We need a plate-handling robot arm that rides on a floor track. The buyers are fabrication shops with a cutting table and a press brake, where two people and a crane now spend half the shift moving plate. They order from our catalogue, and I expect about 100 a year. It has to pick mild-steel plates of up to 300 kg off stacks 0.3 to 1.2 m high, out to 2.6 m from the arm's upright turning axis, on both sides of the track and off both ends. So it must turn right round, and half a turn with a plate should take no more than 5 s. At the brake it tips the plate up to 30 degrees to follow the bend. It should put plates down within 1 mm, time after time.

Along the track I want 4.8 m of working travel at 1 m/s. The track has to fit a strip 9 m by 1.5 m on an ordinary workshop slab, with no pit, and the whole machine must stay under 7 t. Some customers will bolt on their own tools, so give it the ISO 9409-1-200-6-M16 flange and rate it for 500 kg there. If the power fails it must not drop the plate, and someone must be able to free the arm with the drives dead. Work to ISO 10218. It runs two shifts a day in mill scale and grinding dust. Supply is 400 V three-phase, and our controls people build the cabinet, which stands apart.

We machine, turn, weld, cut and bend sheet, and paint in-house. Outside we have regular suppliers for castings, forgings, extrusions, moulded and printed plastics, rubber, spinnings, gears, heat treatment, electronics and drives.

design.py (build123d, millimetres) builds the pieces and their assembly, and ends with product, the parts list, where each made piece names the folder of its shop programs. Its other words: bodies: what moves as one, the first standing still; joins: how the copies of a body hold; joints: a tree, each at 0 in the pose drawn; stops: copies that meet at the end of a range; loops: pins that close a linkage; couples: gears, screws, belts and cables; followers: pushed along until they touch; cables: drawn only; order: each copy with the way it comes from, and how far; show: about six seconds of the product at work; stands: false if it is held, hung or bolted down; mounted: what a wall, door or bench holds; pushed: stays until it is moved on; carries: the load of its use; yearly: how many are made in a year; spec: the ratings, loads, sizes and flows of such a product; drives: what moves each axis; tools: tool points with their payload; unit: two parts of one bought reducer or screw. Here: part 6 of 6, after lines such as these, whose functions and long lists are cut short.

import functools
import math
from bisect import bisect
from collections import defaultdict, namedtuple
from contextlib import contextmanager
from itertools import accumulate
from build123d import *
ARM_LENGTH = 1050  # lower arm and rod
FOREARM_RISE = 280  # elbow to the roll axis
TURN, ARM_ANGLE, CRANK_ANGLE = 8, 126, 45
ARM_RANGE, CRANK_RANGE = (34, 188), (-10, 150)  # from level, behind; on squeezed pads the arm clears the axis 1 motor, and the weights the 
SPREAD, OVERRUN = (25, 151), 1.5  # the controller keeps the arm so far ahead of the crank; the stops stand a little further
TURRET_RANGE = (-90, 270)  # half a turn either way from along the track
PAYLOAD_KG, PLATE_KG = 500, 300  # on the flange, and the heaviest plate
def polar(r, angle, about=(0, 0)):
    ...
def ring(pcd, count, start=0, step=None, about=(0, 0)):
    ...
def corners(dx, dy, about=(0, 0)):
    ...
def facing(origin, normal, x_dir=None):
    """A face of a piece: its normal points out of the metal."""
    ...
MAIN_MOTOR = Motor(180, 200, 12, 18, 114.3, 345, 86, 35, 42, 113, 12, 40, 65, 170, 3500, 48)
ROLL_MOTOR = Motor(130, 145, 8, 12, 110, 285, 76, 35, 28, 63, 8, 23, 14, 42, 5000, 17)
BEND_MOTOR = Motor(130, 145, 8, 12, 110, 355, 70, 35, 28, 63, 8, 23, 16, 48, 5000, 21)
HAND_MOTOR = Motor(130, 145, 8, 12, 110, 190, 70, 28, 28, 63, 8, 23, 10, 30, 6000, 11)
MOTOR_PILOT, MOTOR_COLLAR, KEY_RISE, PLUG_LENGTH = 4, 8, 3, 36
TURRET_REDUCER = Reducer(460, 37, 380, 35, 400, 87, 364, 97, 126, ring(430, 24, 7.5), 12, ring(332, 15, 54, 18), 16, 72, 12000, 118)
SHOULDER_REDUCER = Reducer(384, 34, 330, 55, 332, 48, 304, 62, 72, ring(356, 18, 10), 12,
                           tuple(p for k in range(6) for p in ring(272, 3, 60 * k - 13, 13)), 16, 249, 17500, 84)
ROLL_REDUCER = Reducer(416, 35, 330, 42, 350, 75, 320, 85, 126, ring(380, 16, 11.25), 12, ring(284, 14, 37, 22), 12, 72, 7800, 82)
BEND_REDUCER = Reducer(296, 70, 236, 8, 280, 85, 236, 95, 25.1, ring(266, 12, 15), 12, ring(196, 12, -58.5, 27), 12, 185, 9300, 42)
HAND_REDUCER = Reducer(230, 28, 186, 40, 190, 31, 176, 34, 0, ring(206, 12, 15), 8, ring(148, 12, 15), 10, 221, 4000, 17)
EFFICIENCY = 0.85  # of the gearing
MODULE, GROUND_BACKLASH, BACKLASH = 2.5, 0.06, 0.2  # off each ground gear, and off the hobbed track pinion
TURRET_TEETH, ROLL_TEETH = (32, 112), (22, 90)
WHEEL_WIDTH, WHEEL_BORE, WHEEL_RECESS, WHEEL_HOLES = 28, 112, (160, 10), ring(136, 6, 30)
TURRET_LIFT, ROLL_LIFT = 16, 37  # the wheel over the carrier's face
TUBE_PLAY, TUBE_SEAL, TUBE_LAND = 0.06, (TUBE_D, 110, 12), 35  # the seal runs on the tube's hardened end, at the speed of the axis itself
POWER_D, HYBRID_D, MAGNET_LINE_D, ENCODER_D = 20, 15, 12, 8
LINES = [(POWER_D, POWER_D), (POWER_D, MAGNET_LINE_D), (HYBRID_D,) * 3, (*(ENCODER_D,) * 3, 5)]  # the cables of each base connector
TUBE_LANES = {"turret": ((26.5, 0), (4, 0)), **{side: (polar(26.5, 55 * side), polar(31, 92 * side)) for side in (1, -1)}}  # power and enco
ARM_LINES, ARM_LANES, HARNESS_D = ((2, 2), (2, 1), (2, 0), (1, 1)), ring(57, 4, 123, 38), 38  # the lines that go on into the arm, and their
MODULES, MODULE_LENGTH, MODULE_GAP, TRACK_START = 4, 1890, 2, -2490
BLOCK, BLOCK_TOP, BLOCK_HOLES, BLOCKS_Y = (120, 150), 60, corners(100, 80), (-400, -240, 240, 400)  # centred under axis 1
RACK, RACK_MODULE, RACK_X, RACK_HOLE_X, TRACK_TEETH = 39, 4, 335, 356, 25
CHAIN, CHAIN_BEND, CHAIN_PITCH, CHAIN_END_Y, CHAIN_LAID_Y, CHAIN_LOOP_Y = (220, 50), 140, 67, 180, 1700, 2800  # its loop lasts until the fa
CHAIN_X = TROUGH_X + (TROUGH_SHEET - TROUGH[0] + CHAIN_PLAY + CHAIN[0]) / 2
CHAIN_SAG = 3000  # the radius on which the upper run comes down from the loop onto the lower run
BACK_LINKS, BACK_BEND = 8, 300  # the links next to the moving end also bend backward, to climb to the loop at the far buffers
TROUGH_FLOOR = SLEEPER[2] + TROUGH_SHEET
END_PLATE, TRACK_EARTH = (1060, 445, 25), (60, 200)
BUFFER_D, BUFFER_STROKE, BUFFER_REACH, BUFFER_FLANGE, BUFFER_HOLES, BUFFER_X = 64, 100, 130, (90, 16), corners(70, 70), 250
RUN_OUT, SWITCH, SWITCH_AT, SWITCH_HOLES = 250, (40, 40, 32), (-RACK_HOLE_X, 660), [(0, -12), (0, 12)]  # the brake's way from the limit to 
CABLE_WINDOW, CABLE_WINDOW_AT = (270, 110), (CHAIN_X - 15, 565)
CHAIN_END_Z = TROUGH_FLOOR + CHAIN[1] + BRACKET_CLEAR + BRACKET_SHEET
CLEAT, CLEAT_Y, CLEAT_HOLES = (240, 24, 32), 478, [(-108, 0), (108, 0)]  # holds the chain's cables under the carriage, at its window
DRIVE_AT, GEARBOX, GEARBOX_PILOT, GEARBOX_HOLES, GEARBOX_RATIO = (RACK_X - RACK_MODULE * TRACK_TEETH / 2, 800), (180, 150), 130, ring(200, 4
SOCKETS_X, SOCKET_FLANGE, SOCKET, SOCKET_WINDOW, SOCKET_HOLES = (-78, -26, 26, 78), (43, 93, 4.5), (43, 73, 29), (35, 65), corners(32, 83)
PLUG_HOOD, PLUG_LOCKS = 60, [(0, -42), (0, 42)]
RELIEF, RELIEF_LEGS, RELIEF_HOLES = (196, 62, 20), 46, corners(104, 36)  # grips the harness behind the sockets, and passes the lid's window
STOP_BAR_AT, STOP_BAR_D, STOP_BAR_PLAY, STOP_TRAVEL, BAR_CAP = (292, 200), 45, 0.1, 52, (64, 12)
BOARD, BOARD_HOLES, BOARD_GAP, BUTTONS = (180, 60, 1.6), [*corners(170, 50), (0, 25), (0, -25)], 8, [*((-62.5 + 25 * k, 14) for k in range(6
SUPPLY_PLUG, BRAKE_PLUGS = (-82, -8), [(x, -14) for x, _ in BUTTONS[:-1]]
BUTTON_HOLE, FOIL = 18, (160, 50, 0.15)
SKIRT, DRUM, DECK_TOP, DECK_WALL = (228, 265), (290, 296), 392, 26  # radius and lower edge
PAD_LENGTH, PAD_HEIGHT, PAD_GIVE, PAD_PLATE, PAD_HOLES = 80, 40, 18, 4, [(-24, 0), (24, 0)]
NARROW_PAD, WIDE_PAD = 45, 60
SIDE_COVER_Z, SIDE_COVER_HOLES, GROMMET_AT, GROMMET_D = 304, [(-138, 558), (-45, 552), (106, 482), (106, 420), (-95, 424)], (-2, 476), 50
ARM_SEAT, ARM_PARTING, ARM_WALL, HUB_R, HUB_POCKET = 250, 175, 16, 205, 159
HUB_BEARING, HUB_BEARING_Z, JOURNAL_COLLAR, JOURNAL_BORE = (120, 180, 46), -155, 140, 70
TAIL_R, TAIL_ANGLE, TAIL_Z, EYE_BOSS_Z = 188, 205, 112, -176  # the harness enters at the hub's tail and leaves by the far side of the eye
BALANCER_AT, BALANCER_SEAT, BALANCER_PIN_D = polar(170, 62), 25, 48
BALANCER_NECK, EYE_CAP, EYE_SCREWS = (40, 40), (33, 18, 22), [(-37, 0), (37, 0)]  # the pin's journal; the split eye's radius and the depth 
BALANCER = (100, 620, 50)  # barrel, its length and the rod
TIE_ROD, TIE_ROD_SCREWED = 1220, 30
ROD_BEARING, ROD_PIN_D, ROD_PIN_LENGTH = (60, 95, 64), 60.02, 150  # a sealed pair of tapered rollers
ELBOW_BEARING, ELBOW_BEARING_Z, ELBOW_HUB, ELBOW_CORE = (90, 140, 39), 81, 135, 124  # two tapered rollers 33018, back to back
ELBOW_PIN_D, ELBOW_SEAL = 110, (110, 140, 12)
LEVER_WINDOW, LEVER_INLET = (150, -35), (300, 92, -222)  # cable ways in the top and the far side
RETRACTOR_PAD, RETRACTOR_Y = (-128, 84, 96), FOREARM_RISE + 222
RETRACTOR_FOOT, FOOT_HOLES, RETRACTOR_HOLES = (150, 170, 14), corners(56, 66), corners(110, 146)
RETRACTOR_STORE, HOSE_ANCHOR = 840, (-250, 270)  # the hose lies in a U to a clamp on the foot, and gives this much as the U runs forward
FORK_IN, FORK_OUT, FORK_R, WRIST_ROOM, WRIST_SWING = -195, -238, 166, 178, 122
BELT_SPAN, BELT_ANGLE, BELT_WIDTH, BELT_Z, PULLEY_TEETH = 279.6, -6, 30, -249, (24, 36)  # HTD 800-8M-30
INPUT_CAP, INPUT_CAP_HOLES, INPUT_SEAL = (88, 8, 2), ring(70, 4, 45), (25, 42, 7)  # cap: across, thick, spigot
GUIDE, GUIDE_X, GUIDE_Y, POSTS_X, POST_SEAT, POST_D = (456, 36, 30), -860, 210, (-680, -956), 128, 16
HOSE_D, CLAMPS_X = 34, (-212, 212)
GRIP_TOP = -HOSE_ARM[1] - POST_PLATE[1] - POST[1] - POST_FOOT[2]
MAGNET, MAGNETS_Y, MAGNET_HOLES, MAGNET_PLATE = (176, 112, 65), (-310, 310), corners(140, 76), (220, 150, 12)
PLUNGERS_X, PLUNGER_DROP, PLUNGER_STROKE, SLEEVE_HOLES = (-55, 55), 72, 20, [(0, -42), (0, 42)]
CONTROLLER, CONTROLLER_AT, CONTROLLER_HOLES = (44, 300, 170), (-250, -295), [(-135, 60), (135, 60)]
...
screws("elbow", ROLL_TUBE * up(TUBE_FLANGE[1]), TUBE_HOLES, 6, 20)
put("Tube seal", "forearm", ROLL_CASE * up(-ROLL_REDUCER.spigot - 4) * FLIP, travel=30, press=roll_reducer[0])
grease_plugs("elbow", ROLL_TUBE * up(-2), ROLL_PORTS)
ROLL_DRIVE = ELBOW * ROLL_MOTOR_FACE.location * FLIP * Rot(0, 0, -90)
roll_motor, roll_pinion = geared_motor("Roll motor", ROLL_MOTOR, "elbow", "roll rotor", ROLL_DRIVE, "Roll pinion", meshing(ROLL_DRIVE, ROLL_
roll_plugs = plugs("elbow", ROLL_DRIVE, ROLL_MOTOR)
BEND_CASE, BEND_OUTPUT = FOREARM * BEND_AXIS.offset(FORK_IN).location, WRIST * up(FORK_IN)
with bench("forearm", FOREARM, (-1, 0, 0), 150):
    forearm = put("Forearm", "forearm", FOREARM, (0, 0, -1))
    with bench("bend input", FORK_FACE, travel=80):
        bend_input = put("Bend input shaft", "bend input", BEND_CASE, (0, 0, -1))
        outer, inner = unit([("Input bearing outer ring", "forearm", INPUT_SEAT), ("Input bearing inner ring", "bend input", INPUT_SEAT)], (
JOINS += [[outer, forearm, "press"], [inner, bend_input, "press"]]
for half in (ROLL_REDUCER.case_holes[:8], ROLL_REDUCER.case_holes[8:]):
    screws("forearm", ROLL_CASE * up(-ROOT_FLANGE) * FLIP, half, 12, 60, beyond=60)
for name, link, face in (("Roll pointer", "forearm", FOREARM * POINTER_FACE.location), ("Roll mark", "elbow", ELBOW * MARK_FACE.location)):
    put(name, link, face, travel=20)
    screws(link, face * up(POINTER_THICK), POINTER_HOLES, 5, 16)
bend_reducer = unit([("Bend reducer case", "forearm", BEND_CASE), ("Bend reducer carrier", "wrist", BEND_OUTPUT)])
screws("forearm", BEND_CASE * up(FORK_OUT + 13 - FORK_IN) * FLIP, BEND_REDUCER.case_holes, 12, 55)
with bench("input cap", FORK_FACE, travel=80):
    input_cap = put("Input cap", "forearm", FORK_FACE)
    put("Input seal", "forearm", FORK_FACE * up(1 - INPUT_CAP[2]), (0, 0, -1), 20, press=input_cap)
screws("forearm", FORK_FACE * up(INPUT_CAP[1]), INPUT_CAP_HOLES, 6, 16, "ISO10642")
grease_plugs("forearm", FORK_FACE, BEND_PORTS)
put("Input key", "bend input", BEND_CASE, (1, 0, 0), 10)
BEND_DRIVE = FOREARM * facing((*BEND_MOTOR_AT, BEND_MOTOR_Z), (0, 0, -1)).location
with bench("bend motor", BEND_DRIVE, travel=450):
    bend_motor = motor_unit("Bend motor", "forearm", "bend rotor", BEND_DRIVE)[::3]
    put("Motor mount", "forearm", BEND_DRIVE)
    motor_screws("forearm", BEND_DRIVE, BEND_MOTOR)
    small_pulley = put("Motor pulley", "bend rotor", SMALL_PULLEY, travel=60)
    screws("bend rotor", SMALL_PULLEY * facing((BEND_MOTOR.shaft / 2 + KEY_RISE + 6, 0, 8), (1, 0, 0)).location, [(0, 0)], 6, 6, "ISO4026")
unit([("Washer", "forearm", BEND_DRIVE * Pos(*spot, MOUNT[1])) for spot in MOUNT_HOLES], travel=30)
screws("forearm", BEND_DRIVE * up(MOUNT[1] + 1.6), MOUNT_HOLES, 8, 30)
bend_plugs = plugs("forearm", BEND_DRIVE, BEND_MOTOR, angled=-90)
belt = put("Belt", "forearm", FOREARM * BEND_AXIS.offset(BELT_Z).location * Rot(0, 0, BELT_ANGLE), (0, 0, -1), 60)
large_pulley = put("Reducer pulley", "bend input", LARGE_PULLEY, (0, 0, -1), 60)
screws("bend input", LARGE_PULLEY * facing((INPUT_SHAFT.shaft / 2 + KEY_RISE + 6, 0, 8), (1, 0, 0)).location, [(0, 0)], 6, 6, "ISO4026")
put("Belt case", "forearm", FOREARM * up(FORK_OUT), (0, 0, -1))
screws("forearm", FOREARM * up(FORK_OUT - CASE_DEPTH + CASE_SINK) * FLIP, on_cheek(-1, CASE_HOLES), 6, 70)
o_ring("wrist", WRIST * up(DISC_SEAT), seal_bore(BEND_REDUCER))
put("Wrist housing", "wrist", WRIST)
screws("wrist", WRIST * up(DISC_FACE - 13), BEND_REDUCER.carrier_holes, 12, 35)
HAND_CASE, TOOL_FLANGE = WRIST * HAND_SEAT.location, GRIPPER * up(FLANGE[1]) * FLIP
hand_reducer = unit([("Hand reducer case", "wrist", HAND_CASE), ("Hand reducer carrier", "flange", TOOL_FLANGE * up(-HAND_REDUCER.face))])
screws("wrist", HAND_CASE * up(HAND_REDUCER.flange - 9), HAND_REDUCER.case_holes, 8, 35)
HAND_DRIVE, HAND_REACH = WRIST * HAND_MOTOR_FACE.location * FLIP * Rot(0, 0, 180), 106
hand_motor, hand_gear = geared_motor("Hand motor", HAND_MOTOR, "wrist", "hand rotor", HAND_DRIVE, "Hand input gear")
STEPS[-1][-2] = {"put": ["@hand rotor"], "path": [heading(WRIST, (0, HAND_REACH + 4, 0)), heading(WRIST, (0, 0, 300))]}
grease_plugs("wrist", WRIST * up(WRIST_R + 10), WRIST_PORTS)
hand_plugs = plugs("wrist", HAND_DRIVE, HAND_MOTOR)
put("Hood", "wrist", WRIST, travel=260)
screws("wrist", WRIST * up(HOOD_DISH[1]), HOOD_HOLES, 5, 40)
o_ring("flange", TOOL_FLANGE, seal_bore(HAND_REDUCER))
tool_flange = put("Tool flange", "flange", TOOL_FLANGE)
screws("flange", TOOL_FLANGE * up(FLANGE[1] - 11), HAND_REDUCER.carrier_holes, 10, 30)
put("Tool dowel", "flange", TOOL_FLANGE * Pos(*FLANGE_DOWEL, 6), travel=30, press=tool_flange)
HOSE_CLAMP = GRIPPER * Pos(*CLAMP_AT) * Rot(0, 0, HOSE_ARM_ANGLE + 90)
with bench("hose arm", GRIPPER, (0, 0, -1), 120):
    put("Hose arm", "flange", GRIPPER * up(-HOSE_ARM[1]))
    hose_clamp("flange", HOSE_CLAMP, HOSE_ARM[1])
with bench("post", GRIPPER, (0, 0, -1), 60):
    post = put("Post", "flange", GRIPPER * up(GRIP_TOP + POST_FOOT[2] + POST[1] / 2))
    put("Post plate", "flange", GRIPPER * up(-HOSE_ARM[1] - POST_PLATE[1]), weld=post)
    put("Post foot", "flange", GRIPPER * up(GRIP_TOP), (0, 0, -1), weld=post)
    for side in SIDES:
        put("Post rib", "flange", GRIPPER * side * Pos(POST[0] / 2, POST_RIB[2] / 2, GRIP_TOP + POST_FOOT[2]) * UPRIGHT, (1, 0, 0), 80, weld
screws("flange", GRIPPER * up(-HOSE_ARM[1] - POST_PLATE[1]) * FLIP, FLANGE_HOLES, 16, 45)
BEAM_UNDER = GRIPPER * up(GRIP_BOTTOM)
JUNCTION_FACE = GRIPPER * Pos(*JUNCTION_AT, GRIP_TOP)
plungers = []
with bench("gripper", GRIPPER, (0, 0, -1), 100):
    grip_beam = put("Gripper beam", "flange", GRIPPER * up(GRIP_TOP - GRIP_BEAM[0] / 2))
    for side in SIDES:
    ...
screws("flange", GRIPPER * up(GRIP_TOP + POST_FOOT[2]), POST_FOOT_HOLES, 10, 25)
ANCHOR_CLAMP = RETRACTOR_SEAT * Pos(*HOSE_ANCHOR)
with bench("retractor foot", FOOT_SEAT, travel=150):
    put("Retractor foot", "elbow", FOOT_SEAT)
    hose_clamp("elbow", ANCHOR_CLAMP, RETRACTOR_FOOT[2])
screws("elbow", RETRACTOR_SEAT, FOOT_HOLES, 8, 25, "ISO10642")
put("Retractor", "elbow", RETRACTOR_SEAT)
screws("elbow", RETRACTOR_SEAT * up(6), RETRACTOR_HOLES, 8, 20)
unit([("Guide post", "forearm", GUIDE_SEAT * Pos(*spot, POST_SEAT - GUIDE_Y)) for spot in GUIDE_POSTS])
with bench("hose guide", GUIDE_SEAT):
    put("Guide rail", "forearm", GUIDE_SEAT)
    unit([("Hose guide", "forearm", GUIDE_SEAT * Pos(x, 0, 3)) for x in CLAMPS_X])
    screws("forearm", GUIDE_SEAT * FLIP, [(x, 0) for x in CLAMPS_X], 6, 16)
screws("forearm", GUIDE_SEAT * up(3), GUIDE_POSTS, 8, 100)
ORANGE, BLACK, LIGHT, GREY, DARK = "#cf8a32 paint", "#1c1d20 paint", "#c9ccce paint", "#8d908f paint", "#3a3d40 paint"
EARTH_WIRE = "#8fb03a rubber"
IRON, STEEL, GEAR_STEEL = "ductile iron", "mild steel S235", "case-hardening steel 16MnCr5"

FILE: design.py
MADE = {
    "Base": (IRON, ORANGE), "Turret": (IRON, ORANGE), "Motor plate": (IRON, ORANGE), "Lower arm": (IRON, ORANGE), "Crank": (IRON, ORANGE),
    "Near weight": ("cast steel", ORANGE), "Far weight": ("cast steel", ORANGE), "Rod": (IRON, ORANGE), "Elbow housing": (IRON, ORANGE), "Forearm": (IRON, ORANGE),
    "Belt case": ("aluminium A356", LIGHT), "Wrist housing": (IRON, ORANGE), "Hood": ("PA12", "black plastic"),
    "Track pinion": (GEAR_STEEL, "steel"), "Trailing stop": ("structural steel S355", BLACK), "Crush tube": (STEEL, BLACK), "Stop bar": ("alloy steel 42CrMo4", "blackened steel"), "Bar cap": (STEEL, "blackened steel"),
    "Cable tube": ("steel C45", "blackened steel"), "Rod pin": ("alloy steel 42CrMo4", "steel"), "Rod cap": ("steel C45", ORANGE), "Elbow pin": ("alloy steel 42CrMo4", "zinc steel"),
    "Input cap": ("steel C45", "blackened steel"), "Elbow ring": ("aluminium 6061-T6", "aluminium"), "Balancer pin": ("alloy steel 42CrMo4", "blackened steel"), "Lug pin": ("alloy steel 42CrMo4", "blackened steel"),
    "Guide post": ("aluminium 6061-T6", "aluminium"), "Guide rail": ("aluminium 6063-T6", "aluminium"), "Tool flange": ("steel C45", "blackened steel"),
    "Side cover": (STEEL, ORANGE), "Button lid": (STEEL, ORANGE), "Socket lid": (STEEL, ORANGE), "Brake board": ("FR4", "green plastic"), "Motor mount": (STEEL, "blackened steel"),
    "Retractor foot": (STEEL, BLACK), "Roll pointer": (STEEL, "zinc steel"), "Roll mark": (STEEL, "zinc steel"),
    "Hose arm": (STEEL, BLACK), "Post plate": (STEEL, GREY), "Post": (STEEL, GREY), "Post foot": ("structural steel S355", GREY), "Gripper beam": (STEEL, GREY), "Beam end": (STEEL, GREY), "Guard": (STEEL, GREY),
    "Magnet plate": (STEEL, DARK), "Sleeper": (STEEL, DARK), "Gusset": (STEEL, DARK), "Track beam": (STEEL, DARK), "End plate": (STEEL, DARK),
    "Cover strip": (STEEL, LIGHT), "Cover strap": (STEEL, LIGHT), "Trough": (STEEL, GREY), "Chain bracket": (STEEL, BLACK), "Carriage": (STEEL, LIGHT), "Base pad": (STEEL, LIGHT),
    "Fishplate": (STEEL, DARK), "Limit flag": (STEEL, "zinc steel"), "Drive plate": (STEEL, "blackened steel"), "Jack block": (STEEL, "blackened steel"),
    "Trough wall": (STEEL, DARK), "Turret pointer": (STEEL, "zinc steel"), "Cheek cover": (STEEL, ORANGE), "Post rib": (STEEL, GREY)}


def bought(name, finish, kg, material="steel", **more):
    return {"bought": name, "finish": finish, "material": material, "grams": round(1000 * kg), **more}


def plug_thread(d, z0=0, z1=10, male=False, plane=Plane.XY):
    return threads([(0, 0)], d, z0, z1, male, plane, 1.5 if d > 30 else 1)


def motor_pieces(kind, motor):
    name = f"AC servo motor 400 V, flange {motor.side}, {motor.torque} Nm at stall, {motor.rpm} rpm, with 24 V brake of {1.2 * motor.torque:.0f} Nm, thermistor and absolute encoder"
    return {f"{kind} stator": bought(name, BLACK, 0.55 * motor.kg), f"{kind} rotor": bought(name, "steel", 0.25 * motor.kg),
            f"{kind} brake": bought(name, BLACK, 0.17 * motor.kg, threads=plug_thread(motor.plug, 0, -10, True, power_socket(motor))),
            f"{kind} encoder": bought(name, BLACK, 0.03 * motor.kg, threads=plug_thread(23, 0, -10, True, signal_socket(motor)) * (motor.plug > 30))}


def reducer_name(reducer):
    return f"{'hollow ' * (reducer.bore > 100)}cycloidal reducer, case {reducer.d}, {reducer.ratio}:1, peak {reducer.peak} Nm, with main bearings and seals"


def reducer_pieces(kind, reducer, finish, case_tapped=False, carrier_tapped=True, share=0.38):
    """`share` of the unit's mass is its case, and a twentieth its input."""
    case = threads(reducer.case_holes, reducer.case_screw, 0, 2.5 * reducer.case_screw) * case_tapped
    carrier = threads(reducer.carrier_holes, reducer.carrier_screw, reducer.face, reducer.face - 2.2 * reducer.carrier_screw) * carrier_tapped
    return {f"{kind} reducer case": bought(reducer_name(reducer), finish, share * reducer.kg, threads=case), f"{kind} reducer carrier": bought(reducer_name(reducer), "steel", (0.95 - share) * reducer.kg, threads=carrier)}


def sleeve_piece(reducer, lift):
    return bought(reducer_name(reducer), "steel", 0.05 * reducer.kg, threads=threads(WHEEL_HOLES, 8, reducer.face + lift, reducer.face + lift - 15))


def hub_thread(shaft, m, z, d):
    return threads([(0, 0)], m, d / 2, shaft.shaft / 2 + KEY_RISE, plane=facing((0, 0, z), (1, 0, 0)))


def input_gear_piece(motor, reducer, kg):
    return bought(reducer_name(reducer), "steel", kg, threads=hub_thread(motor, set_screw(motor), SET_SCREW_Z, sleeve_d(motor)))


def spur_stage(kind, reducer, motor, teeth, kg):
    name = f"sold with the hollow reducer {reducer.d}, module {MODULE}, %d teeth, case-hardened and ground to grade 5"
    return {f"{kind} pinion": bought("input gear " + name % teeth[0], "steel", kg[0], GEAR_STEEL, threads=hub_thread(motor, set_screw(motor), SET_SCREW_Z, sleeve_d(motor))),
            f"{kind} wheel": bought("centre gear " + name % teeth[1], "steel", kg[1], GEAR_STEEL)}

GUIDEWAY, PLANETARY = "profile rail guide, size 45, with roller blocks of 106 kN and oil reservoirs", f"planetary gearbox {GEARBOX[0]}, {GEARBOX_RATIO}:1, 900 Nm"
HARNESSED = "gliding drag chain %d x %d, R%d, ready harnessed, for a lowered moving end: %d links bend back to radius %d" % (*CHAIN, CHAIN_BEND, BACK_LINKS, BACK_BEND)
GAS_SPRING, LEVELLER = "hydro-pneumatic balancing cylinder, 45 kN, stroke 245, with a spherical plain bearing in its foot and a split, PTFE-lined rod eye", f"sprung level compensator, stroke {PLUNGER_STROKE}"
ELBOW_ROLLERS, ROD_ROLLERS = "tapered roller bearing 33018, %d x %d x %d" % ELBOW_BEARING, "sealed pair of tapered roller bearings %d x %d x %d" % ROD_BEARING
HUB_ROLLERS = "sealed spherical roller bearing 23024, %d x %d x %d" % HUB_BEARING
PU_BUFFER = f"polyurethane buffer {PAD_LENGTH} x %d x {PAD_HEIGHT}, 60 Shore D, bonded to a steel plate, %s"
CONNECTOR = "modular connector, size 10B, 690 V, with three modules, coding pins and strain relief"
# The screws on the outside of the arm are painted over with it
SCREW_FINISH = {"Cap screw M8x40": "zinc steel", **dict.fromkeys(["Cap screw M10x30", "Cap screw M12x55", "Cap screw M12x60", "Cap screw M16x55", "Countersunk screw M6x20"], ORANGE)}
BOUGHT = {
    **motor_pieces("Main motor", MAIN_MOTOR), **motor_pieces("Roll motor", ROLL_MOTOR), **motor_pieces("Bend motor", BEND_MOTOR), **motor_pieces("Hand motor", HAND_MOTOR),
    **reducer_pieces("Turret", TURRET_REDUCER, ORANGE), **reducer_pieces("Shoulder", SHOULDER_REDUCER, ORANGE, share=0.25), **reducer_pieces("Roll", ROLL_REDUCER, ORANGE, True, False),
    **reducer_pieces("Bend", BEND_REDUCER, ORANGE, True), **reducer_pieces("Hand", HAND_REDUCER, ORANGE),
    "Turret reducer sleeve": sleeve_piece(TURRET_REDUCER, TURRET_LIFT), "Roll reducer sleeve": sleeve_piece(ROLL_REDUCER, ROLL_LIFT),
    **spur_stage("Turret", TURRET_REDUCER, MAIN_MOTOR, TURRET_TEETH, (2.1, 10.3)), **spur_stage("Roll", ROLL_REDUCER, ROLL_MOTOR, ROLL_TEETH, (0.6, 5.7)),
    "Shoulder input gear": input_gear_piece(MAIN_MOTOR, SHOULDER_REDUCER, 2.1), "Hand input gear": input_gear_piece(HAND_MOTOR, HAND_REDUCER, 0.6),
    "Bend input shaft": bought(reducer_name(BEND_REDUCER), "steel", 0.5), "Input key": bought("parallel key DIN 6885 8x7x40", "steel", 0.018),
    "Input bearing outer ring": {"bought": "BEARING 6205"}, "Input bearing inner ring": {"bought": "BEARING 6205"},
    "Motor pulley": bought("timing pulley HTD 24-8M-30", "blackened steel", 0.7, threads=hub_thread(BEND_MOTOR, 6, 8, 46)),
    "Reducer pulley": bought("timing pulley HTD 36-8M-30", "blackened steel", 1.7, threads=hub_thread(INPUT_SHAFT, 6, 8, 46)),
    "Belt": bought("timing belt HTD 800-8M-30", "black rubber", 0.14, "rubber"),
    "Elbow bearing cup": bought(ELBOW_ROLLERS, "steel", 0.8), "Elbow bearing cones": bought(ELBOW_ROLLERS, "steel", 1.4),
    "Hub bearing outer ring": bought(HUB_ROLLERS, "steel", 1.7), "Hub bearing inner ring": bought(HUB_ROLLERS, "steel", 2.4),
    "Elbow shim": bought("shim ring DIN 988 90 x 110 x 1", "steel", 0.024), "Rod shim": bought("shim ring DIN 988 60 x 75 x 1", "steel", 0.012),
    "Circlip": bought("circlip DIN 472 95 x 3", "blackened steel", 0.05, "spring steel", flexible=True),
    "Rod bearing cup": bought(ROD_ROLLERS, "steel", 0.75), "Rod bearing cones": bought(ROD_ROLLERS, "steel", 0.85),
    "Elbow seal": bought("shaft seal %d x %d x %d" % ELBOW_SEAL, "black rubber", 0.06, "rubber NBR"),
    "Input seal": bought("shaft seal %d x %d x %d" % INPUT_SEAL, "black rubber", 0.012, "rubber FKM"),
    "Tube seal": bought("shaft seal %d x %d x %d" % TUBE_SEAL, "black rubber", 0.05, "rubber NBR"),
    "Sealing cap": bought("sealing cap 20 x 4", "black rubber", 0.003, "rubber NBR"),
    "Balancer barrel": bought(GAS_SPRING, BLACK, 24), "Balancer rod": bought(GAS_SPRING, "chrome", 9),
    "Eye cap": bought("PTFE-lined cap of the balancer's split eye", "blackened steel", 0.5, threads=threads(EYE_SCREWS, 8, 0, EYE_CAP[2], plane=Plane.YZ)),
    "Stop pad": bought(PU_BUFFER % (NARROW_PAD, "1,550 J at 180 kN"), "black rubber", 0.26, "rubber"),
    "Wide stop pad": bought(PU_BUFFER % (WIDE_PAD, "2,100 J at 240 kN"), "black rubber", 0.35, "rubber"),
    "Tie rod": bought(f"threaded rod DIN 976 M20 x {TIE_ROD}, class 10.9", "zinc steel", 2.5, threads=threads([(0, 0)], 20, 0, TIE_ROD, True)),
    "Tie washer": {"bought": "ISO7089 M20"}, "Tie nut": {"bought": "ISO4032 M20"},
    "Strain relief": bought("split cable entry frame %d x %d on legs, with ten gripping grommets" % RELIEF[:2], "black plastic", 0.3, "PA6-GF30"),
    "Track buffer": bought(f"hydraulic shock absorber {BUFFER_D}, stroke {BUFFER_STROKE}, 3,400 J, with square flange", "blackened steel", 4.3),
    "Limit switch": bought("inductive safety switch 24 V, two channels, range 15", "black plastic", 0.12, "PBT-GF30", threads=threads(SWITCH_HOLES, 5, 0, -12)),
    "Rack lubricator": bought("automatic lubricator 120 ml, stud M16, with drip nozzle", "grey plastic", 0.25, "PA6", threads=threads([(0, 0)], 16, 0, -14, True)),
    "Drive washer": {"bought": "ISO7089 M16"}, "Button foil": bought("self-adhesive keypad foil %g x %g x %g" % FOIL, "black plastic", 0.002, "PET"),
    "Washer": {"bought": "ISO7089 M8"}, "End washer": bought("large washer ISO 7093, 17 x 50 x 3", "zinc steel", 0.04),
    "Toothed washer": bought("toothed lock washer DIN 6797 A8.4", "zinc steel", 0.001),
    "Earth lug": bought("cable lug 16 mm2, hole 8.4", "tin", 0.012, "copper"), "Harness clamp": bought(f"hinged, lined cable clamp {HARNESS_D} on a flange", "zinc steel", 0.15),
    "Grommet": bought("slit cable grommet 50", "black rubber", 0.03, "rubber"), "Tube insert": bought("slit multi-cable insert 80", "black rubber", 0.09, "rubber NBR"),
    "Lifting eye": bought("lifting eye DIN 580 M20", "zinc steel", 0.45, threads=threads([(0, 0)], 20, 0, -30, True)),
    "Fishplate dowel": {"bought": "ISO2338 16x30"},
    "Base dowel": {"bought": "ISO2338 16x60"}, "Tool dowel": {"bought": "ISO2338 12x40"}, "Standoff": {"bought": f"STANDOFF M3x{BOARD_GAP}"},
    "Base socket": bought("panel socket of a " + CONNECTOR, GREY, 0.25, "aluminium", threads=threads(PLUG_LOCKS, 5, SOCKET[2], SOCKET[2] - 12)),
    "Base plug": bought("screw-locked plug of a " + CONNECTOR, GREY, 0.3, "aluminium"),
    "Power plug": bought("cable plug M40, keyed, 630 V 90 A", BLACK, 0.25, "zinc", threads=plug_thread(40)),
    "Signal plug": bought("encoder plug M23, keyed", BLACK, 0.09, "zinc", threads=plug_thread(23)),
    "Hybrid plug": bought("hybrid motor plug M23, keyed, 630 V 30 A", BLACK, 0.1, "zinc", threads=plug_thread(23)),
    "Angled power plug": bought("angled cable plug M40, keyed, 630 V 90 A", BLACK, 0.3, "zinc", threads=plug_thread(40)),
    "Angled hybrid plug": bought("angled hybrid motor plug M23, keyed, 630 V 30 A", BLACK, 0.12, "zinc", threads=plug_thread(23)),
    "Rail": bought(GUIDEWAY, "steel", 76), "Runner block": bought(GUIDEWAY, "steel", 3.2, threads=threads(BLOCK_HOLES, 12, BLOCK_TOP, BLOCK_TOP - 22)),
    "Rack": bought(f"hardened rack, module {RACK_MODULE}, {RACK} x {RACK}, in butted lengths", "steel", 78),
    "Gearbox housing": bought(PLANETARY, BLACK, 11, threads=threads(motor_holes(ROLL_MOTOR), 8, -GEARBOX[1], 18 - GEARBOX[1])),
    "Gearbox output": bought(PLANETARY, "steel", 5, threads=threads([(0, 0)], 16, GEARBOX_END, GEARBOX_END - 36)), "Gearbox input": bought(PLANETARY, "steel", 0.7),
    "Drag chain": bought(HARNESSED, "black plastic", 41, "PA6-GF30"), "Chain end": bought(HARNESSED, "black plastic", 0.6, "PA6-GF30"),
    "Cable cleat": bought(f"split multi-cable cleat {CLEAT[0]}, lined, with brass inserts", "black plastic", 0.18, "PA6-GF30", threads=threads(CLEAT_HOLES, 6, 0, -12)),
    "Retractor": bought(f"hose retractor with spring, for conduit 34, stores {RETRACTOR_STORE}", "black plastic", 5, "PA6"),
    "Hose clamp": bought("slit conduit clamp 34, ribbed, with brass inserts", "black plastic", 0.09, "PA6", threads=threads([(0, 0)], 6, 0, 20) + threads([(0, 0)], 5, -9, -16, plane=PINCH_FACE)),
    "Hose guide": bought("sliding conduit guide 34, with a brass insert", "black plastic", 0.08, "PA6", threads=threads([(0, 0)], 6, 0, 20)),
    "Plunger sleeve": bought(LEVELLER, "blackened steel", 0.6), "Plunger": bought(LEVELLER, "blackened steel", 0.3, threads=threads([(0, 0)], 10, -PLUNGER_DROP, 20 - PLUNGER_DROP)),
    "Magnet": bought("electro-permanent lifting magnet, 12.5 kN, 400 V pulse", "#e39a1c paint", 9),
    "Plate sensor": bought("laser distance sensor 24 V, range 50 to 300, two switching outputs", "black plastic", 0.3, "PBT-GF30"),
    "Magnet controller": bought("magnet controller 400 V, two channels, with the pull set in steps", GREY, 3), "Junction box": bought("junction box with terminals", "#9a8a5c paint", 0.4, "aluminium"),
    **{name: {"bought": "ORING " + name.split()[1]} for name in AT if name.startswith("O-ring")},
    **{name: {"bought": size, "finish": SCREW_FINISH.get(name, "blackened steel")} for name, size in SCREWS.items()}}


def hinge(name, on, moves, frame, **more):
    return {"name": name, "type": "hinge", "on": on, "moves": moves, "at": point(frame), "axis": heading(frame), **more}


def slide(name, on, moves, frame, way, travel, **more):
    return {"name": name, "type": "slide", "on": on, "moves": moves, "at": point(frame), "axis": heading(frame, way), "range": list(travel), **more}


def drive(joint, by, motor, ratio, limit, speed):
    """The lower of what the motor gives and what the gearing bears; gearing is rated at two fifths of its peak."""
    rated, peak = (round(min(torque * ratio * EFFICIENCY, share * limit)) for torque, share in ((motor.torque, 0.4), (motor.peak, 1)))
    return {"joint": joint, "by": by, "rated": rated, "peak": peak, "speed": speed, "brake": True}


TURRET_STAGE, ROLL_STAGE, BELT_STAGE = (z[1] / z[0] for z in (TURRET_TEETH, ROLL_TEETH, PULLEY_TEETH))
PINION_R = RACK_MODULE * TRACK_TEETH / 2


def via(body, frame, *points):
    return [(body, Vector(point(frame, *p))) for p in points]


def into(body, plug, straight=20):
    return via(body, plug, (0, 0, PLUG_LENGTH + straight), (0, 0, PLUG_LENGTH))


def ways(route):
    chords = [(b[1] - a[1]) for a, b in zip(route, route[1:])]
    return [chords[0].normalized(), *((a / a.length ** 2 + b / b.length ** 2).normalized() for a, b in zip(chords, chords[1:])), chords[-1].normalized()]


def beside(route, offset):
    """A strand that keeps its place in a bundle."""
    offset, strand = Vector(offset), []
    for (body, spot), way in zip(route, ways(route)):
        offset = (offset - way * offset.dot(way)).normalized() * offset.length
        strand.append((body, spot + offset))
    return strand


def cable(d, route, finish="black rubber"):
    return {"d": d, "finish": finish, "through": [[body, [round(v, 1) for v in spot], [round(v, 3) for v in way]] for (body, spot), way in zip(route, ways(route))]}


# Between the tube's insert and the strain relief the harness is free for 1.3 m: down the tube, and once round under the grease floor.
# It is laid without twist at the middle of axis 1's range, so that half a turn twists it by 140 degrees a metre
CURL_R, LOOP_R, LOOP_Z, CURL_END = 95, 175, 50, 250
LOOP_AT = polar(CURL_R - LOOP_R, CURL_END, (-CURL_R, -CURL_R))
TWIST_LOOP = (via("turret", BASE, *[(0, 0, DECK_TOP + z) for z in (6, -24)])
              + via("carriage", BASE, (0, 0, LOOP_Z + CURL_R + 8), *[(x, 0, z) for x, z in ring(2 * CURL_R, 4, 0, -30, (-CURL_R, LOOP_Z + CURL_R))],
                    *[(*p, LOOP_Z) for p in ring(2 * CURL_R, 4, 130, 40, (-CURL_R, -CURL_R))], *[(*p, LOOP_Z + 2 * k * k) for k, p in enumerate(ring(2 * LOOP_R, 4, CURL_END + 33, 33, LOOP_AT))]))


def riser(socket, line, x, z):
    """From the back of a base socket through the strain relief and the loop, to (x, z) over the deck."""
    gripped = via("carriage", SOCKETS[socket], *[(0, lane(socket, line), -depth) for depth in (18, RELIEF_LEGS + RELIEF[2], RELIEF_LEGS + RELIEF[2] + 10)])
    return gripped + beside(TWIST_LOOP, heading(TURRET, (x, 0, z)))[::-1]


def board_lead(socket, dx, plug):
    """A pair from the back of a base socket to a plug of the brake release board."""
    x, y = plug
    return cable(5, via("carriage", SOCKETS[socket], (dx, -28, -18), (dx, -28, -24), (dx, -39, -48), (dx, -60, -95)) + via("carriage", BASE, (-135 + 0.3 * x, 150 - 0.2 * x, 45), (-250, 15 - 0.8 * x, 72))
                 + via("carriage", BRAKE_BOARD, (x, y, -45), (x, y, -8)))

def shoulder_lead(side, start, plug, dx):
    """Past the axis 1 motor, out through the side cover's grommet, and up to its own motor in the open."""
    x, y = GROMMET_AT
    points = [(-3, 456, 45), (-22, 483, 109), (-20, y, 205), (x, y, SIDE_COVER_Z - 14), (x, y, SIDE_COVER_Z + 16), (-26, 462, 382), (-114, 442 + dx, 426), (-200, 516 + dx, 466), (-278, 603 + dx, 578)]
    last = via("turret", Pos(*heading(TURRET, (13, 0, -16 * side))) * plug, (0, 0, PLUG_LENGTH + 73))
    return start + via("turret", TURRET, *[(px + dx, py, side * pz) for px, py, pz in points]) + last + into("turret", plug)


def clamped(body, clamp, way):
    """Straight through a harness clamp, into its casting or out of it."""
    return via(body, clamp, *[(0, 0, -20), (0, 0, 18)][::way])


# A belly on the near side of the balancer gives axis 2 its slack, and a bow on the far side the elbow
HARNESS = (via("turret", TURRET, (-22, 478, 11), (-52, 518, 45), (-116, 502, 106), *[(*p, 130) for p in ring(134, 5, 270, -45, (-198, 538))], (-138, 613, 123), (-91, 644, 115), (-79, 703, TAIL_Z), (-116, 753, TAIL_Z))
           + clamped("lower arm", TAIL_CLAMP, -1)
           + via("lower arm", ARM, (0, -25, TAIL_Z), (240, 0, TAIL_Z), (520, -30, 60), (680, -10, -40)) + clamped("lower arm", OUTLET_CLAMP, 1) + via("lower arm", ARM, (760, -15, -310))
           + via("elbow", ELBOW, (50, -150, -410), (155, -102, -415), (255, -88, -405), (345, -20, -385), (322, 72, -320)) + clamped("elbow", INLET_CLAMP, -1)
           + via("elbow", ELBOW, (270, 92, -115), (190, 105, -55), (LEVER_WINDOW[0], 175, LEVER_WINDOW[1])))
STRANDS = [[*riser(*line, *spot), *beside(HARNESS, heading(TURRET, (x, 0, z)))] for line, spot, (x, z) in zip(ARM_LINES, ARM_LANES, corners(HYBRID_D + 0.5, HYBRID_D + 0.5))]
HOSE_Y, GUIDED_Y = RETRACTOR_Y + RETRACTOR_FOOT[2] + RETRACTOR_HOSE, GUIDE_Y + 3 + CLAMP_RISE
HOSE_START = via("elbow", ANCHOR_CLAMP, (-30, 0, CLAMP_RISE), (30, 0, CLAMP_RISE))
CHAIN_Z, CHAIN_LANES = TROUGH_FLOOR + CHAIN[1] / 2, [CHAIN_X + CHAIN[0] / 5 * k for k in range(-2, 3)]
GLIDE_Z, TOWED_Z, CLEAT_Z = CHAIN_Z + CHAIN[1], CHAIN_END_Z + CHAIN[1] / 2, CARRIAGE_UNDER - CLEAT[2] / 2
UPTURN_Y = CABLE_WINDOW_AT[1] - CABLE_WINDOW[1] / 2 - 20  # where the cables turn up through the carriage


def through_roll(z):
    return via("elbow", ELBOW, (120, FOREARM_RISE - 25, z - 20), (30, FOREARM_RISE, z), (-60, FOREARM_RISE, z), (-230, FOREARM_RISE, z)) + via("forearm", FOREARM, (-600, -40, z), (-1020, -20, z))


def rolling_links(x):
    """Round the loop, down onto the lower run, along its back, and up to the moving end."""
    radii, end = CHAIN_BEND + CHAIN_SAG, CHAIN_END_Y + CHAIN_PITCH
    slope = math.degrees(math.acos(1 - (2 * CHAIN_BEND - CHAIN[1]) / radii))
    loop = ring(2 * CHAIN_BEND, 11, -90, (180 + slope) / 10, (CHAIN_LOOP_Y, CHAIN_Z + CHAIN_BEND))
    descent = ring(2 * CHAIN_SAG, 5, slope - 90, -slope / 4, (CHAIN_LOOP_Y - radii * math.sin(math.radians(slope)), GLIDE_Z + CHAIN_SAG))
    return (via("track", FLOOR, (x, CHAIN_LAID_Y, CHAIN_Z), (x, CHAIN_LOOP_Y - 30, CHAIN_Z), *[(x, *p) for p in loop + descent[1:]], (x, descent[-1][0] - 30, GLIDE_Z))
            + via("carriage", FLOOR, *[(x, end + 4 * CHAIN_PITCH + y, GLIDE_Z) for y in (30, 0)], *[(x, end + y, TOWED_Z) for y in (30, 0)]))


def half_turn(before, after, way):
    """A half circle, bulging this way along Y, joins two runs that lie along Y."""
    (body, start), (_, end) = before[-1], after[0]
    across = (end - start) / 2
    return [*before, *((body, start + across + across.normalized() * u + Vector(0, way * y, 0)) for u, y in ring(2 * across.length, 5, 150, -30)), *after]


def off_chain(x):
    """Out of the moving end, up behind the bracket's web, and back under the carriage through the cleat."""
    low = via("carriage", FLOOR, *[(x, CHAIN_END_Y - y, TOWED_Z) for y in (0, 4)])
    high = via("carriage", FLOOR, *[(x, y, CLEAT_Z) for y in (CHAIN_END_Y - 4, CHAIN_END_Y, CLEAT_Y, UPTURN_Y - 4, UPTURN_Y)])
    return half_turn(low, high, -1)


def to_base(x, plug):
    """Up through the carriage's window, and back toward the base."""
    body, spot = plug[0]
    return half_turn(off_chain(x), via(body, FLOOR, *[(spot.X, UPTURN_Y - y, spot.Z) for y in (0, 4)]) + plug, 1)


def to_controller(y, route):
    return route + via("flange", GRIPPER, (-122, y, CONTROLLER_AT[1] - CONTROLLER[2] / 2 - 25), (-122, y, CONTROLLER_AT[1] - CONTROLLER[2] / 2))


# Supply. The cabinet stands apart: 3 x 400 V, 25 kVA. It holds the seven drives, the brake relays and the two-channel stop circuit,
# whose buttons and gate switches take the torque off the drives and drop the brakes. All comes through the drag chain.
#   Drives 1 to 3, 400 V, 35 A at stall and 90 A peak: a 4 x 10 mm2 cable with brake pair to each main motor, by base sockets 1, 1 and 2.
#   Encoders and thermistors 1 to 3, 5 V 0.3 A each: a screened cable to each, by base socket 4.
#   Drives 4 to 6, 400 V, 10 A at stall and 30 A peak: a hybrid cable (4 x 2.5 mm2, brake, encoder) to each wrist motor, by base socket 3.
#   Track drive, 400 V, 30 A peak, and limit switch, 24 V, in the stop circuit: a cable each, straight from the chain.
#   Brakes, 24 V, 1 A each: from the cabinet's relays, or from the release board's buttons, fed by base socket 4 through a key switch
#     in the cabinet, on a battery; a pair from each of the board's six plugs joins its brake's pins behind its socket, and a diode keeps it from feeding back.
#     The seventh button's feed returns by a third core of the board's supply cable, and joins the track's brake in the cabinet the same way.
#   Magnets, 400 V pulse, 16 A, one after the other, and plate sensor, 24 V 0.1 A: base socket 2, harness, hose, junction box and controller.
#   Earth: a core in every power cable to the motors' and the controller's housings, and a lead each to the track, the base and the gripper's beam.
# The cabinet's breakers protect each line. Each base socket has its coding pins set otherwise, earth on its frame, and three modules:
#   1: 3 x 40 A, 3 x 40 A, 12 x 10 A;  2: 3 x 40 A, 6 x 16 A, 12 x 10 A;  3: 6 x 16 A, 6 x 16 A, 25 x 4 A;  4: three of 12 x 10 A.
# The harness is made up on the socket lid and its strain relief, coiled under the floor, and drawn in by its motor plugs. It runs in a sleeve; its cables are drawn bare
CABLES = [
    *[cable(CHAIN[0] / len(CHAIN_LANES), rolling_links(x), "black plastic") for x in CHAIN_LANES],
    *[cable(LINES[socket][line], to_base(x, via("carriage", BASE_PLUGS[socket], (0, lane(socket, line), PLUG_HOOD)))) for (socket, line), x in zip(CHAIN_LINES, CABLES_X[2:])],
    cable(HYBRID_D, off_chain(CABLES_X[-1]) + via("carriage", FLOOR, *[(CABLES_X[-1], *p) for p in ring(160, 3, -60, 30, (UPTURN_Y, CLEAT_Z + 80))], (240, 560, 720)) + into("carriage", track_plugs[0])),
    cable(5, off_chain(CABLES_X[0]) + via("carriage", FLOOR, (-20, 555, CLEAT_Z), (-200, 620, 355), *[(SWITCH_AT[0] + SWITCH[0] / 2 + x, SWITCH_AT[1], CARRIAGE_UNDER - 14) for x in (20, 0)])),
    cable(7, to_base(CABLES_X[1], via("carriage", BASE, (-100, 480, 58), (-140, 425, 54), (-240, 375, 42))) + via("carriage", BASE_LUG, (0, 60, 7), (0, 32, 7)), EARTH_WIRE),
    cable(7, via("track", FLOOR, *[(CHAIN_LANES[1], CHAIN_START - y, CHAIN_Z) for y in (0, 40)], (TRACK_EARTH[0], TRACK_START + 70, CHAIN_Z + 20)) + via("track", TRACK_LUG, (0, 60, 9), (0, 32, 7)), EARTH_WIRE),
    cable(7, via("flange", GRIP_LUG, (0, GRIP_EARTH[0] - CONTROLLER[1] / 2, 12), (0, 45, 7), (0, 32, 7)), EARTH_WIRE),
    board_lead(3, 0, SUPPLY_PLUG), *[board_lead(socket, 10 * (k % 3 - 1), plug) for k, (socket, plug) in enumerate(zip((0, 0, 1, 2, 2, 2), BRAKE_PLUGS))],
    *[cable(d, riser(socket, 1, x, z) + via("turret", TURRET, (23 + x, 454 + over, -9), (108, 483 + over, -13), (178 + over, 483 + over, 22), (215 + over, 520, 116), (220 + over, 610, 154), *bow) + into("turret", plug, 6), "grey rubber")
      for d, socket, (x, z), over, bow, plug in zip((POWER_D, ENCODER_D), (0, 3), TUBE_LANES["turret"], (0, 16), ([], [(264, 750, 156), (256, 794, 156)]), turret_plugs)],
    *[cable(d, shoulder_lead(side, riser(*line, *spot), plug, dx), "#8a6f66 rubber" if d == POWER_D else "black rubber")
      for side, lines, pair in zip((1, -1), (((0, 0), (3, 0)), ((1, 0), (3, 2))), shoulder_plugs) for (dx, d), line, spot, plug in zip(GROMMET_LANES, lines, TUBE_LANES[side], pair)],
    cable(HYBRID_D, STRANDS[0] + via("elbow", ELBOW, (129, 213, -76), (146, 244, -100), (208, 281, -78), (231, 272, -17)) + into("elbow", roll_plugs[0])),
    cable(HYBRID_D, STRANDS[1] + through_roll(12) + via("forearm", FOREARM, (-1133, -2, 34), (-1167, -39, 95), (-1127, -53, 180), (-1094, 32, 198), (-1139, 78, 147)) + into("forearm", bend_plugs[0], 14)),
    # The flange motor's plug lies close to axis 5, and its lead bows out in front of the hood
    cable(HYBRID_D, STRANDS[2] + through_roll(-12) + via("forearm", FOREARM, (-1133, -50, 0), (-1169, -54, 80), (-1172, -80, 150), (-1270, -147, 166), (-1400, -140, 185))
          + via("wrist", WRIST, (30, -40, 210), (2, 38, 180)) + into("wrist", hand_plugs[0])),
    cable(MAGNET_LINE_D, STRANDS[3] + via("elbow", ELBOW, (130, 265, -75), (50, 380, -205), (-120, 450, -265), (-423, 464, -270), *[(*p, -270) for p in ring(104, 3, 225, -45, (-423, 516))]) + via("elbow", ANCHOR_CLAMP, (-45, 0, CLAMP_RISE)) + HOSE_START[:1]),
    cable(HOSE_D, HOSE_START + via("elbow", ELBOW, (20, 560, -270), (62, 558, -270), (157, 552, -230), (197, 560, -135), (157, HOSE_Y - 3, -40), (62, HOSE_Y, 0), (30, HOSE_Y, 0), (-340, HOSE_Y, 0), (-400, HOSE_Y, 0))
          + via("forearm", FOREARM, *[(GUIDE_X + x + dx, GUIDED_Y, 0) for x in CLAMPS_X[::-1] for dx in (22, -22)], (-1285, 245, -110), (-1420, 176, -304))
          + via("wrist", WRIST, (-40, -40, -370), (0, -250, -290)) + via("flange", GRIPPER, (-90, 219, -26), (-226, 121, -27), (-263, 7, 40))
          + via("flange", HOSE_CLAMP, (-24, 0, CLAMP_RISE), (24, 0, CLAMP_RISE)) + via("flange", GRIPPER, (-210, -149, 56), (-214, -212, 80), (-218, -280, 62), (-208, -310, -14), (-159, -280, -101))
          + via("flange", JUNCTION_FACE, (-80, 0, 20), (-JUNCTION[0] / 2, 0, 20)), "black plastic"),
    cable(10, via("flange", JUNCTION_FACE, (0, -JUNCTION[1] / 2, 20), (0, -JUNCTION[1] / 2 - 15, 20), (-64, -110, 22), (-122, -110, -26), (-122, -110, CONTROLLER_AT[1] + CONTROLLER[2] / 2 - GRIP_TOP))),
    cable(8, to_controller(-330, via("near magnet", BEAM_UNDER, (-MAGNET[0] / 2, MAGNETS_Y[0], -115), (-MAGNET[0] / 2 - 12, MAGNETS_Y[0], -115)))),
    cable(8, to_controller(-130, via("far magnet", BEAM_UNDER, (0, MAGNETS_Y[1] - MAGNET[1] / 2, -115), (0, MAGNETS_Y[1] - 75, -115)) + via("flange", BEAM_UNDER, (-50, 120, -30), (-110, -40, -70)))),
    cable(5, to_controller(-170, via("flange", BEAM_UNDER, (SENSOR_AT[0] - 22, SENSOR_AT[1], -40), (SENSOR_AT[0] - 40, SENSOR_AT[1], -40), (-80, -160, -85))))]

product = {
    "name": "Six-axis plate-handling robot on a floor track",
    "yearly": 100,
    "pieces": {**{name: {"folder": name.lower().replace(" ", "_"), "material": material, "finish": finish} for name, (material, finish) in MADE.items()}, **BOUGHT},
    "bodies": dict(BODIES),
    "joins": JOINS,

    "joints": [
        slide("track", "track", "carriage", BASE, (0, 1, 0), TRAVEL),
        hinge("axis 1", "carriage", "turret", TURRET_CASE, range=[angle - TURN for angle in TURRET_RANGE]),
        slide("trailing stop", "carriage", "trailing stop", TRAILING_STOP, (0, 0, -1), (0, 2 * STOP_TRAVEL)),
        # The controller moves the limits of axes 2 and 3 with each other, and keeps the wrist off base and track; "after" names one setting
        hinge("axis 2", "turret", "lower arm", ARM * up(ARM_SEAT), range=[angle - ARM_ANGLE for angle in ARM_RANGE], after={"axis 3": -20}),
        hinge("axis 3", "turret", "crank", SHOULDER * up(-ARM_SEAT), range=[angle - CRANK_ANGLE for angle in CRANK_RANGE], after={"axis 2": 34}),
        # Elbow and rod swing only between the crank's dogs, so the parallelogram stays 23 degrees or more from flat
        hinge("elbow", "lower arm", "elbow", ELBOW, range=[ARM_ANGLE - CRANK_ANGLE - angle for angle in SPREAD[::-1]]),
        hinge("rod", "crank", "rod", ROD, range=[angle + CRANK_ANGLE - ARM_ANGLE for angle in SPREAD]),
        hinge("balancer", "turret", "balancer", BARREL),
        slide("balancer rod", "balancer", "balancer rod", BARREL * Pos(BALANCER[1], 0), (1, 0, 0), (-210, 35)),
        # Axes 4 and 6 have the bare arm's ranges; with the gripper's hose on, the controller holds each to half a turn either way
        hinge("axis 4", "elbow", "forearm", ROLL_CASE, range=[-360, 360]),
        hinge("axis 5", "forearm", "wrist", BEND_CASE, range=[CRANK_ANGLE - 90 - WRIST_SWING, CRANK_ANGLE - 90 + WRIST_SWING]),
        hinge("axis 6", "wrist", "flange", HAND_CASE, range=[-360, 360]),
        hinge("track pinion", "carriage", "track pinion", DRIVE), hinge("track rotor", "carriage", "track rotor", TRACK_MOTOR),
        hinge("turret wheel", "turret", "turret wheel", TURRET_OUTPUT), hinge("turret rotor", "turret", "turret rotor", TURRET_MOTOR),
        hinge("lower arm rotor", "turret", "lower arm rotor", SHOULDER_MOTORS[0]), hinge("crank rotor", "turret", "crank rotor", SHOULDER_MOTORS[1]),
        hinge("roll wheel", "elbow", "roll wheel", ROLL_OUTPUT), hinge("roll rotor", "elbow", "roll rotor", ROLL_DRIVE),
        hinge("bend input", "forearm", "bend input", BEND_CASE), hinge("bend rotor", "forearm", "bend rotor", BEND_DRIVE),
        hinge("hand rotor", "wrist", "hand rotor", HAND_DRIVE),
        # The compensators' own springs and the magnets' weight keep them out; the plate pushes them in as they land
        *[slide(name, "flange", name, BEAM_UNDER * Pos(0, y), (0, 0, 1), (0, PLUNGER_STROKE), holds_by="load") for name, y in zip(("near magnet", "far magnet"), MAGNETS_Y)]],
    "stops": [{"joint": "track", "at": at, "between": [carriage, buffer]} for at, buffer in zip(TRAVEL, buffers[::2])]
    + [{"joint": "trailing stop", "at": at, "between": [tube, base]} for at, tube in zip((0, 2 * STOP_TRAVEL), crush_tubes)]
    + [{"joint": name, "at": at, "between": pair[::-1]} for name, pair in zip(("near magnet", "far magnet"), plungers[::2]) for at in (0, PLUNGER_STROKE)],
    "followers": [{"joint": "trailing stop", "between": [trailing_stop, turret], "pushed": True}],
    "loops": [{"between": ["rod", "elbow"], "at": point(ROD, ARM_LENGTH, 0), "axis": heading(ROD)},
              {"between": ["balancer rod", "lower arm"], "at": point(ARM, *BALANCER_AT), "axis": heading(ARM)}],
    "couples": [
        {"follows": "track pinion", "drive": "track", "ratio": math.degrees(1 / PINION_R), "between": [track_pinion, rack]},
        {"follows": "track rotor", "drive": "track pinion", "ratio": GEARBOX_RATIO, "between": [gearbox[2], gearbox[1]], "unit": True},
        {"follows": "turret wheel", "drive": "axis 1", "ratio": -TURRET_REDUCER.ratio, "between": [turret_reducer[2], turret_reducer[1]], "unit": True},
        {"follows": "turret rotor", "drive": "turret wheel", "ratio": TURRET_STAGE, "between": [turret_pinion, turret_wheel]},
        {"follows": "lower arm rotor", "drive": "axis 2", "ratio": -SHOULDER_REDUCER.ratio, "between": [shoulder_gears[0], shoulder_reducers[0][0]], "unit": True},
        {"follows": "crank rotor", "drive": "axis 3", "ratio": SHOULDER_REDUCER.ratio, "between": [shoulder_gears[1], shoulder_reducers[1][0]], "unit": True},
        {"follows": "roll wheel", "drive": "axis 4", "ratio": ROLL_REDUCER.ratio, "between": [roll_reducer[2], roll_reducer[0]], "unit": True},
        {"follows": "roll rotor", "drive": "roll wheel", "ratio": ROLL_STAGE, "between": [roll_pinion, roll_wheel]},
        {"follows": "bend input", "drive": "axis 5", "ratio": BEND_REDUCER.ratio, "between": [bend_input, bend_reducer[1]], "unit": True},
        {"follows": "bend rotor", "drive": "bend input", "between": [small_pulley, large_pulley], "belt": belt},
        {"follows": "hand rotor", "drive": "axis 6", "ratio": HAND_REDUCER.ratio, "between": [hand_gear, hand_reducer[1]], "unit": True}],
    "drives": [
        drive("track", track_motor, ROLL_MOTOR, GEARBOX_RATIO * 1000 / PINION_R, 18000, 1000),
        drive("axis 1", turret_motor, MAIN_MOTOR, TURRET_REDUCER.ratio * TURRET_STAGE, TURRET_REDUCER.peak, 80),
        drive("axis 2", shoulder_motors[0], MAIN_MOTOR, SHOULDER_REDUCER.ratio, SHOULDER_REDUCER.peak, 80),
        drive("axis 3", shoulder_motors[1], MAIN_MOTOR, SHOULDER_REDUCER.ratio, SHOULDER_REDUCER.peak, 65),
        drive("axis 4", roll_motor, ROLL_MOTOR, ROLL_REDUCER.ratio * ROLL_STAGE, ROLL_REDUCER.peak, 100),
        drive("axis 5", bend_motor, BEND_MOTOR, BEND_REDUCER.ratio * BELT_STAGE, BEND_REDUCER.peak, 100),
        drive("axis 6", hand_motor, HAND_MOTOR, HAND_REDUCER.ratio, HAND_REDUCER.peak, 160)],
    "tools": [{"on": tool_flange, "at": point(GRIPPER), "payload_kg": PAYLOAD_KG}],
    "cables": CABLES,
    "order": STEPS[0],
    "carries": [{"on": ["Magnet-1", "Magnet-2"], "newtons": round(9.81 * PLATE_KG)}],
    "show": [{"move": {"axis 2": 8, "axis 3": 8, "axis 5": -8}, "seconds": 1},
             {"move": {"axis 2": -26, "axis 3": -25, "axis 5": 25}, "seconds": 1.2},
             {"move": {"track": 3100, "axis 1": 60, "axis 6": 68}, "seconds": 3.2},
             {"move": {"axis 2": -2, "axis 3": -10, "axis 5": 10}, "seconds": 1},
             {"move": {"axis 2": -14, "axis 3": -35, "axis 4": 120, "axis 5": 35}, "seconds": 1.6},
             {"move": {"track": 0, "axis 1": 0, "axis 2": 0, "axis 3": 0, "axis 4": 0, "axis 5": 0, "axis 6": 0}, "seconds": 3.2}],
    "stands": False,
    "mounted": sleepers,  # by M20 floor anchors, which are not drawn
    "spec": {"grams": 5500000, "volts": 400, "mates": [[tool_flange, "PCD 200"]]},
}
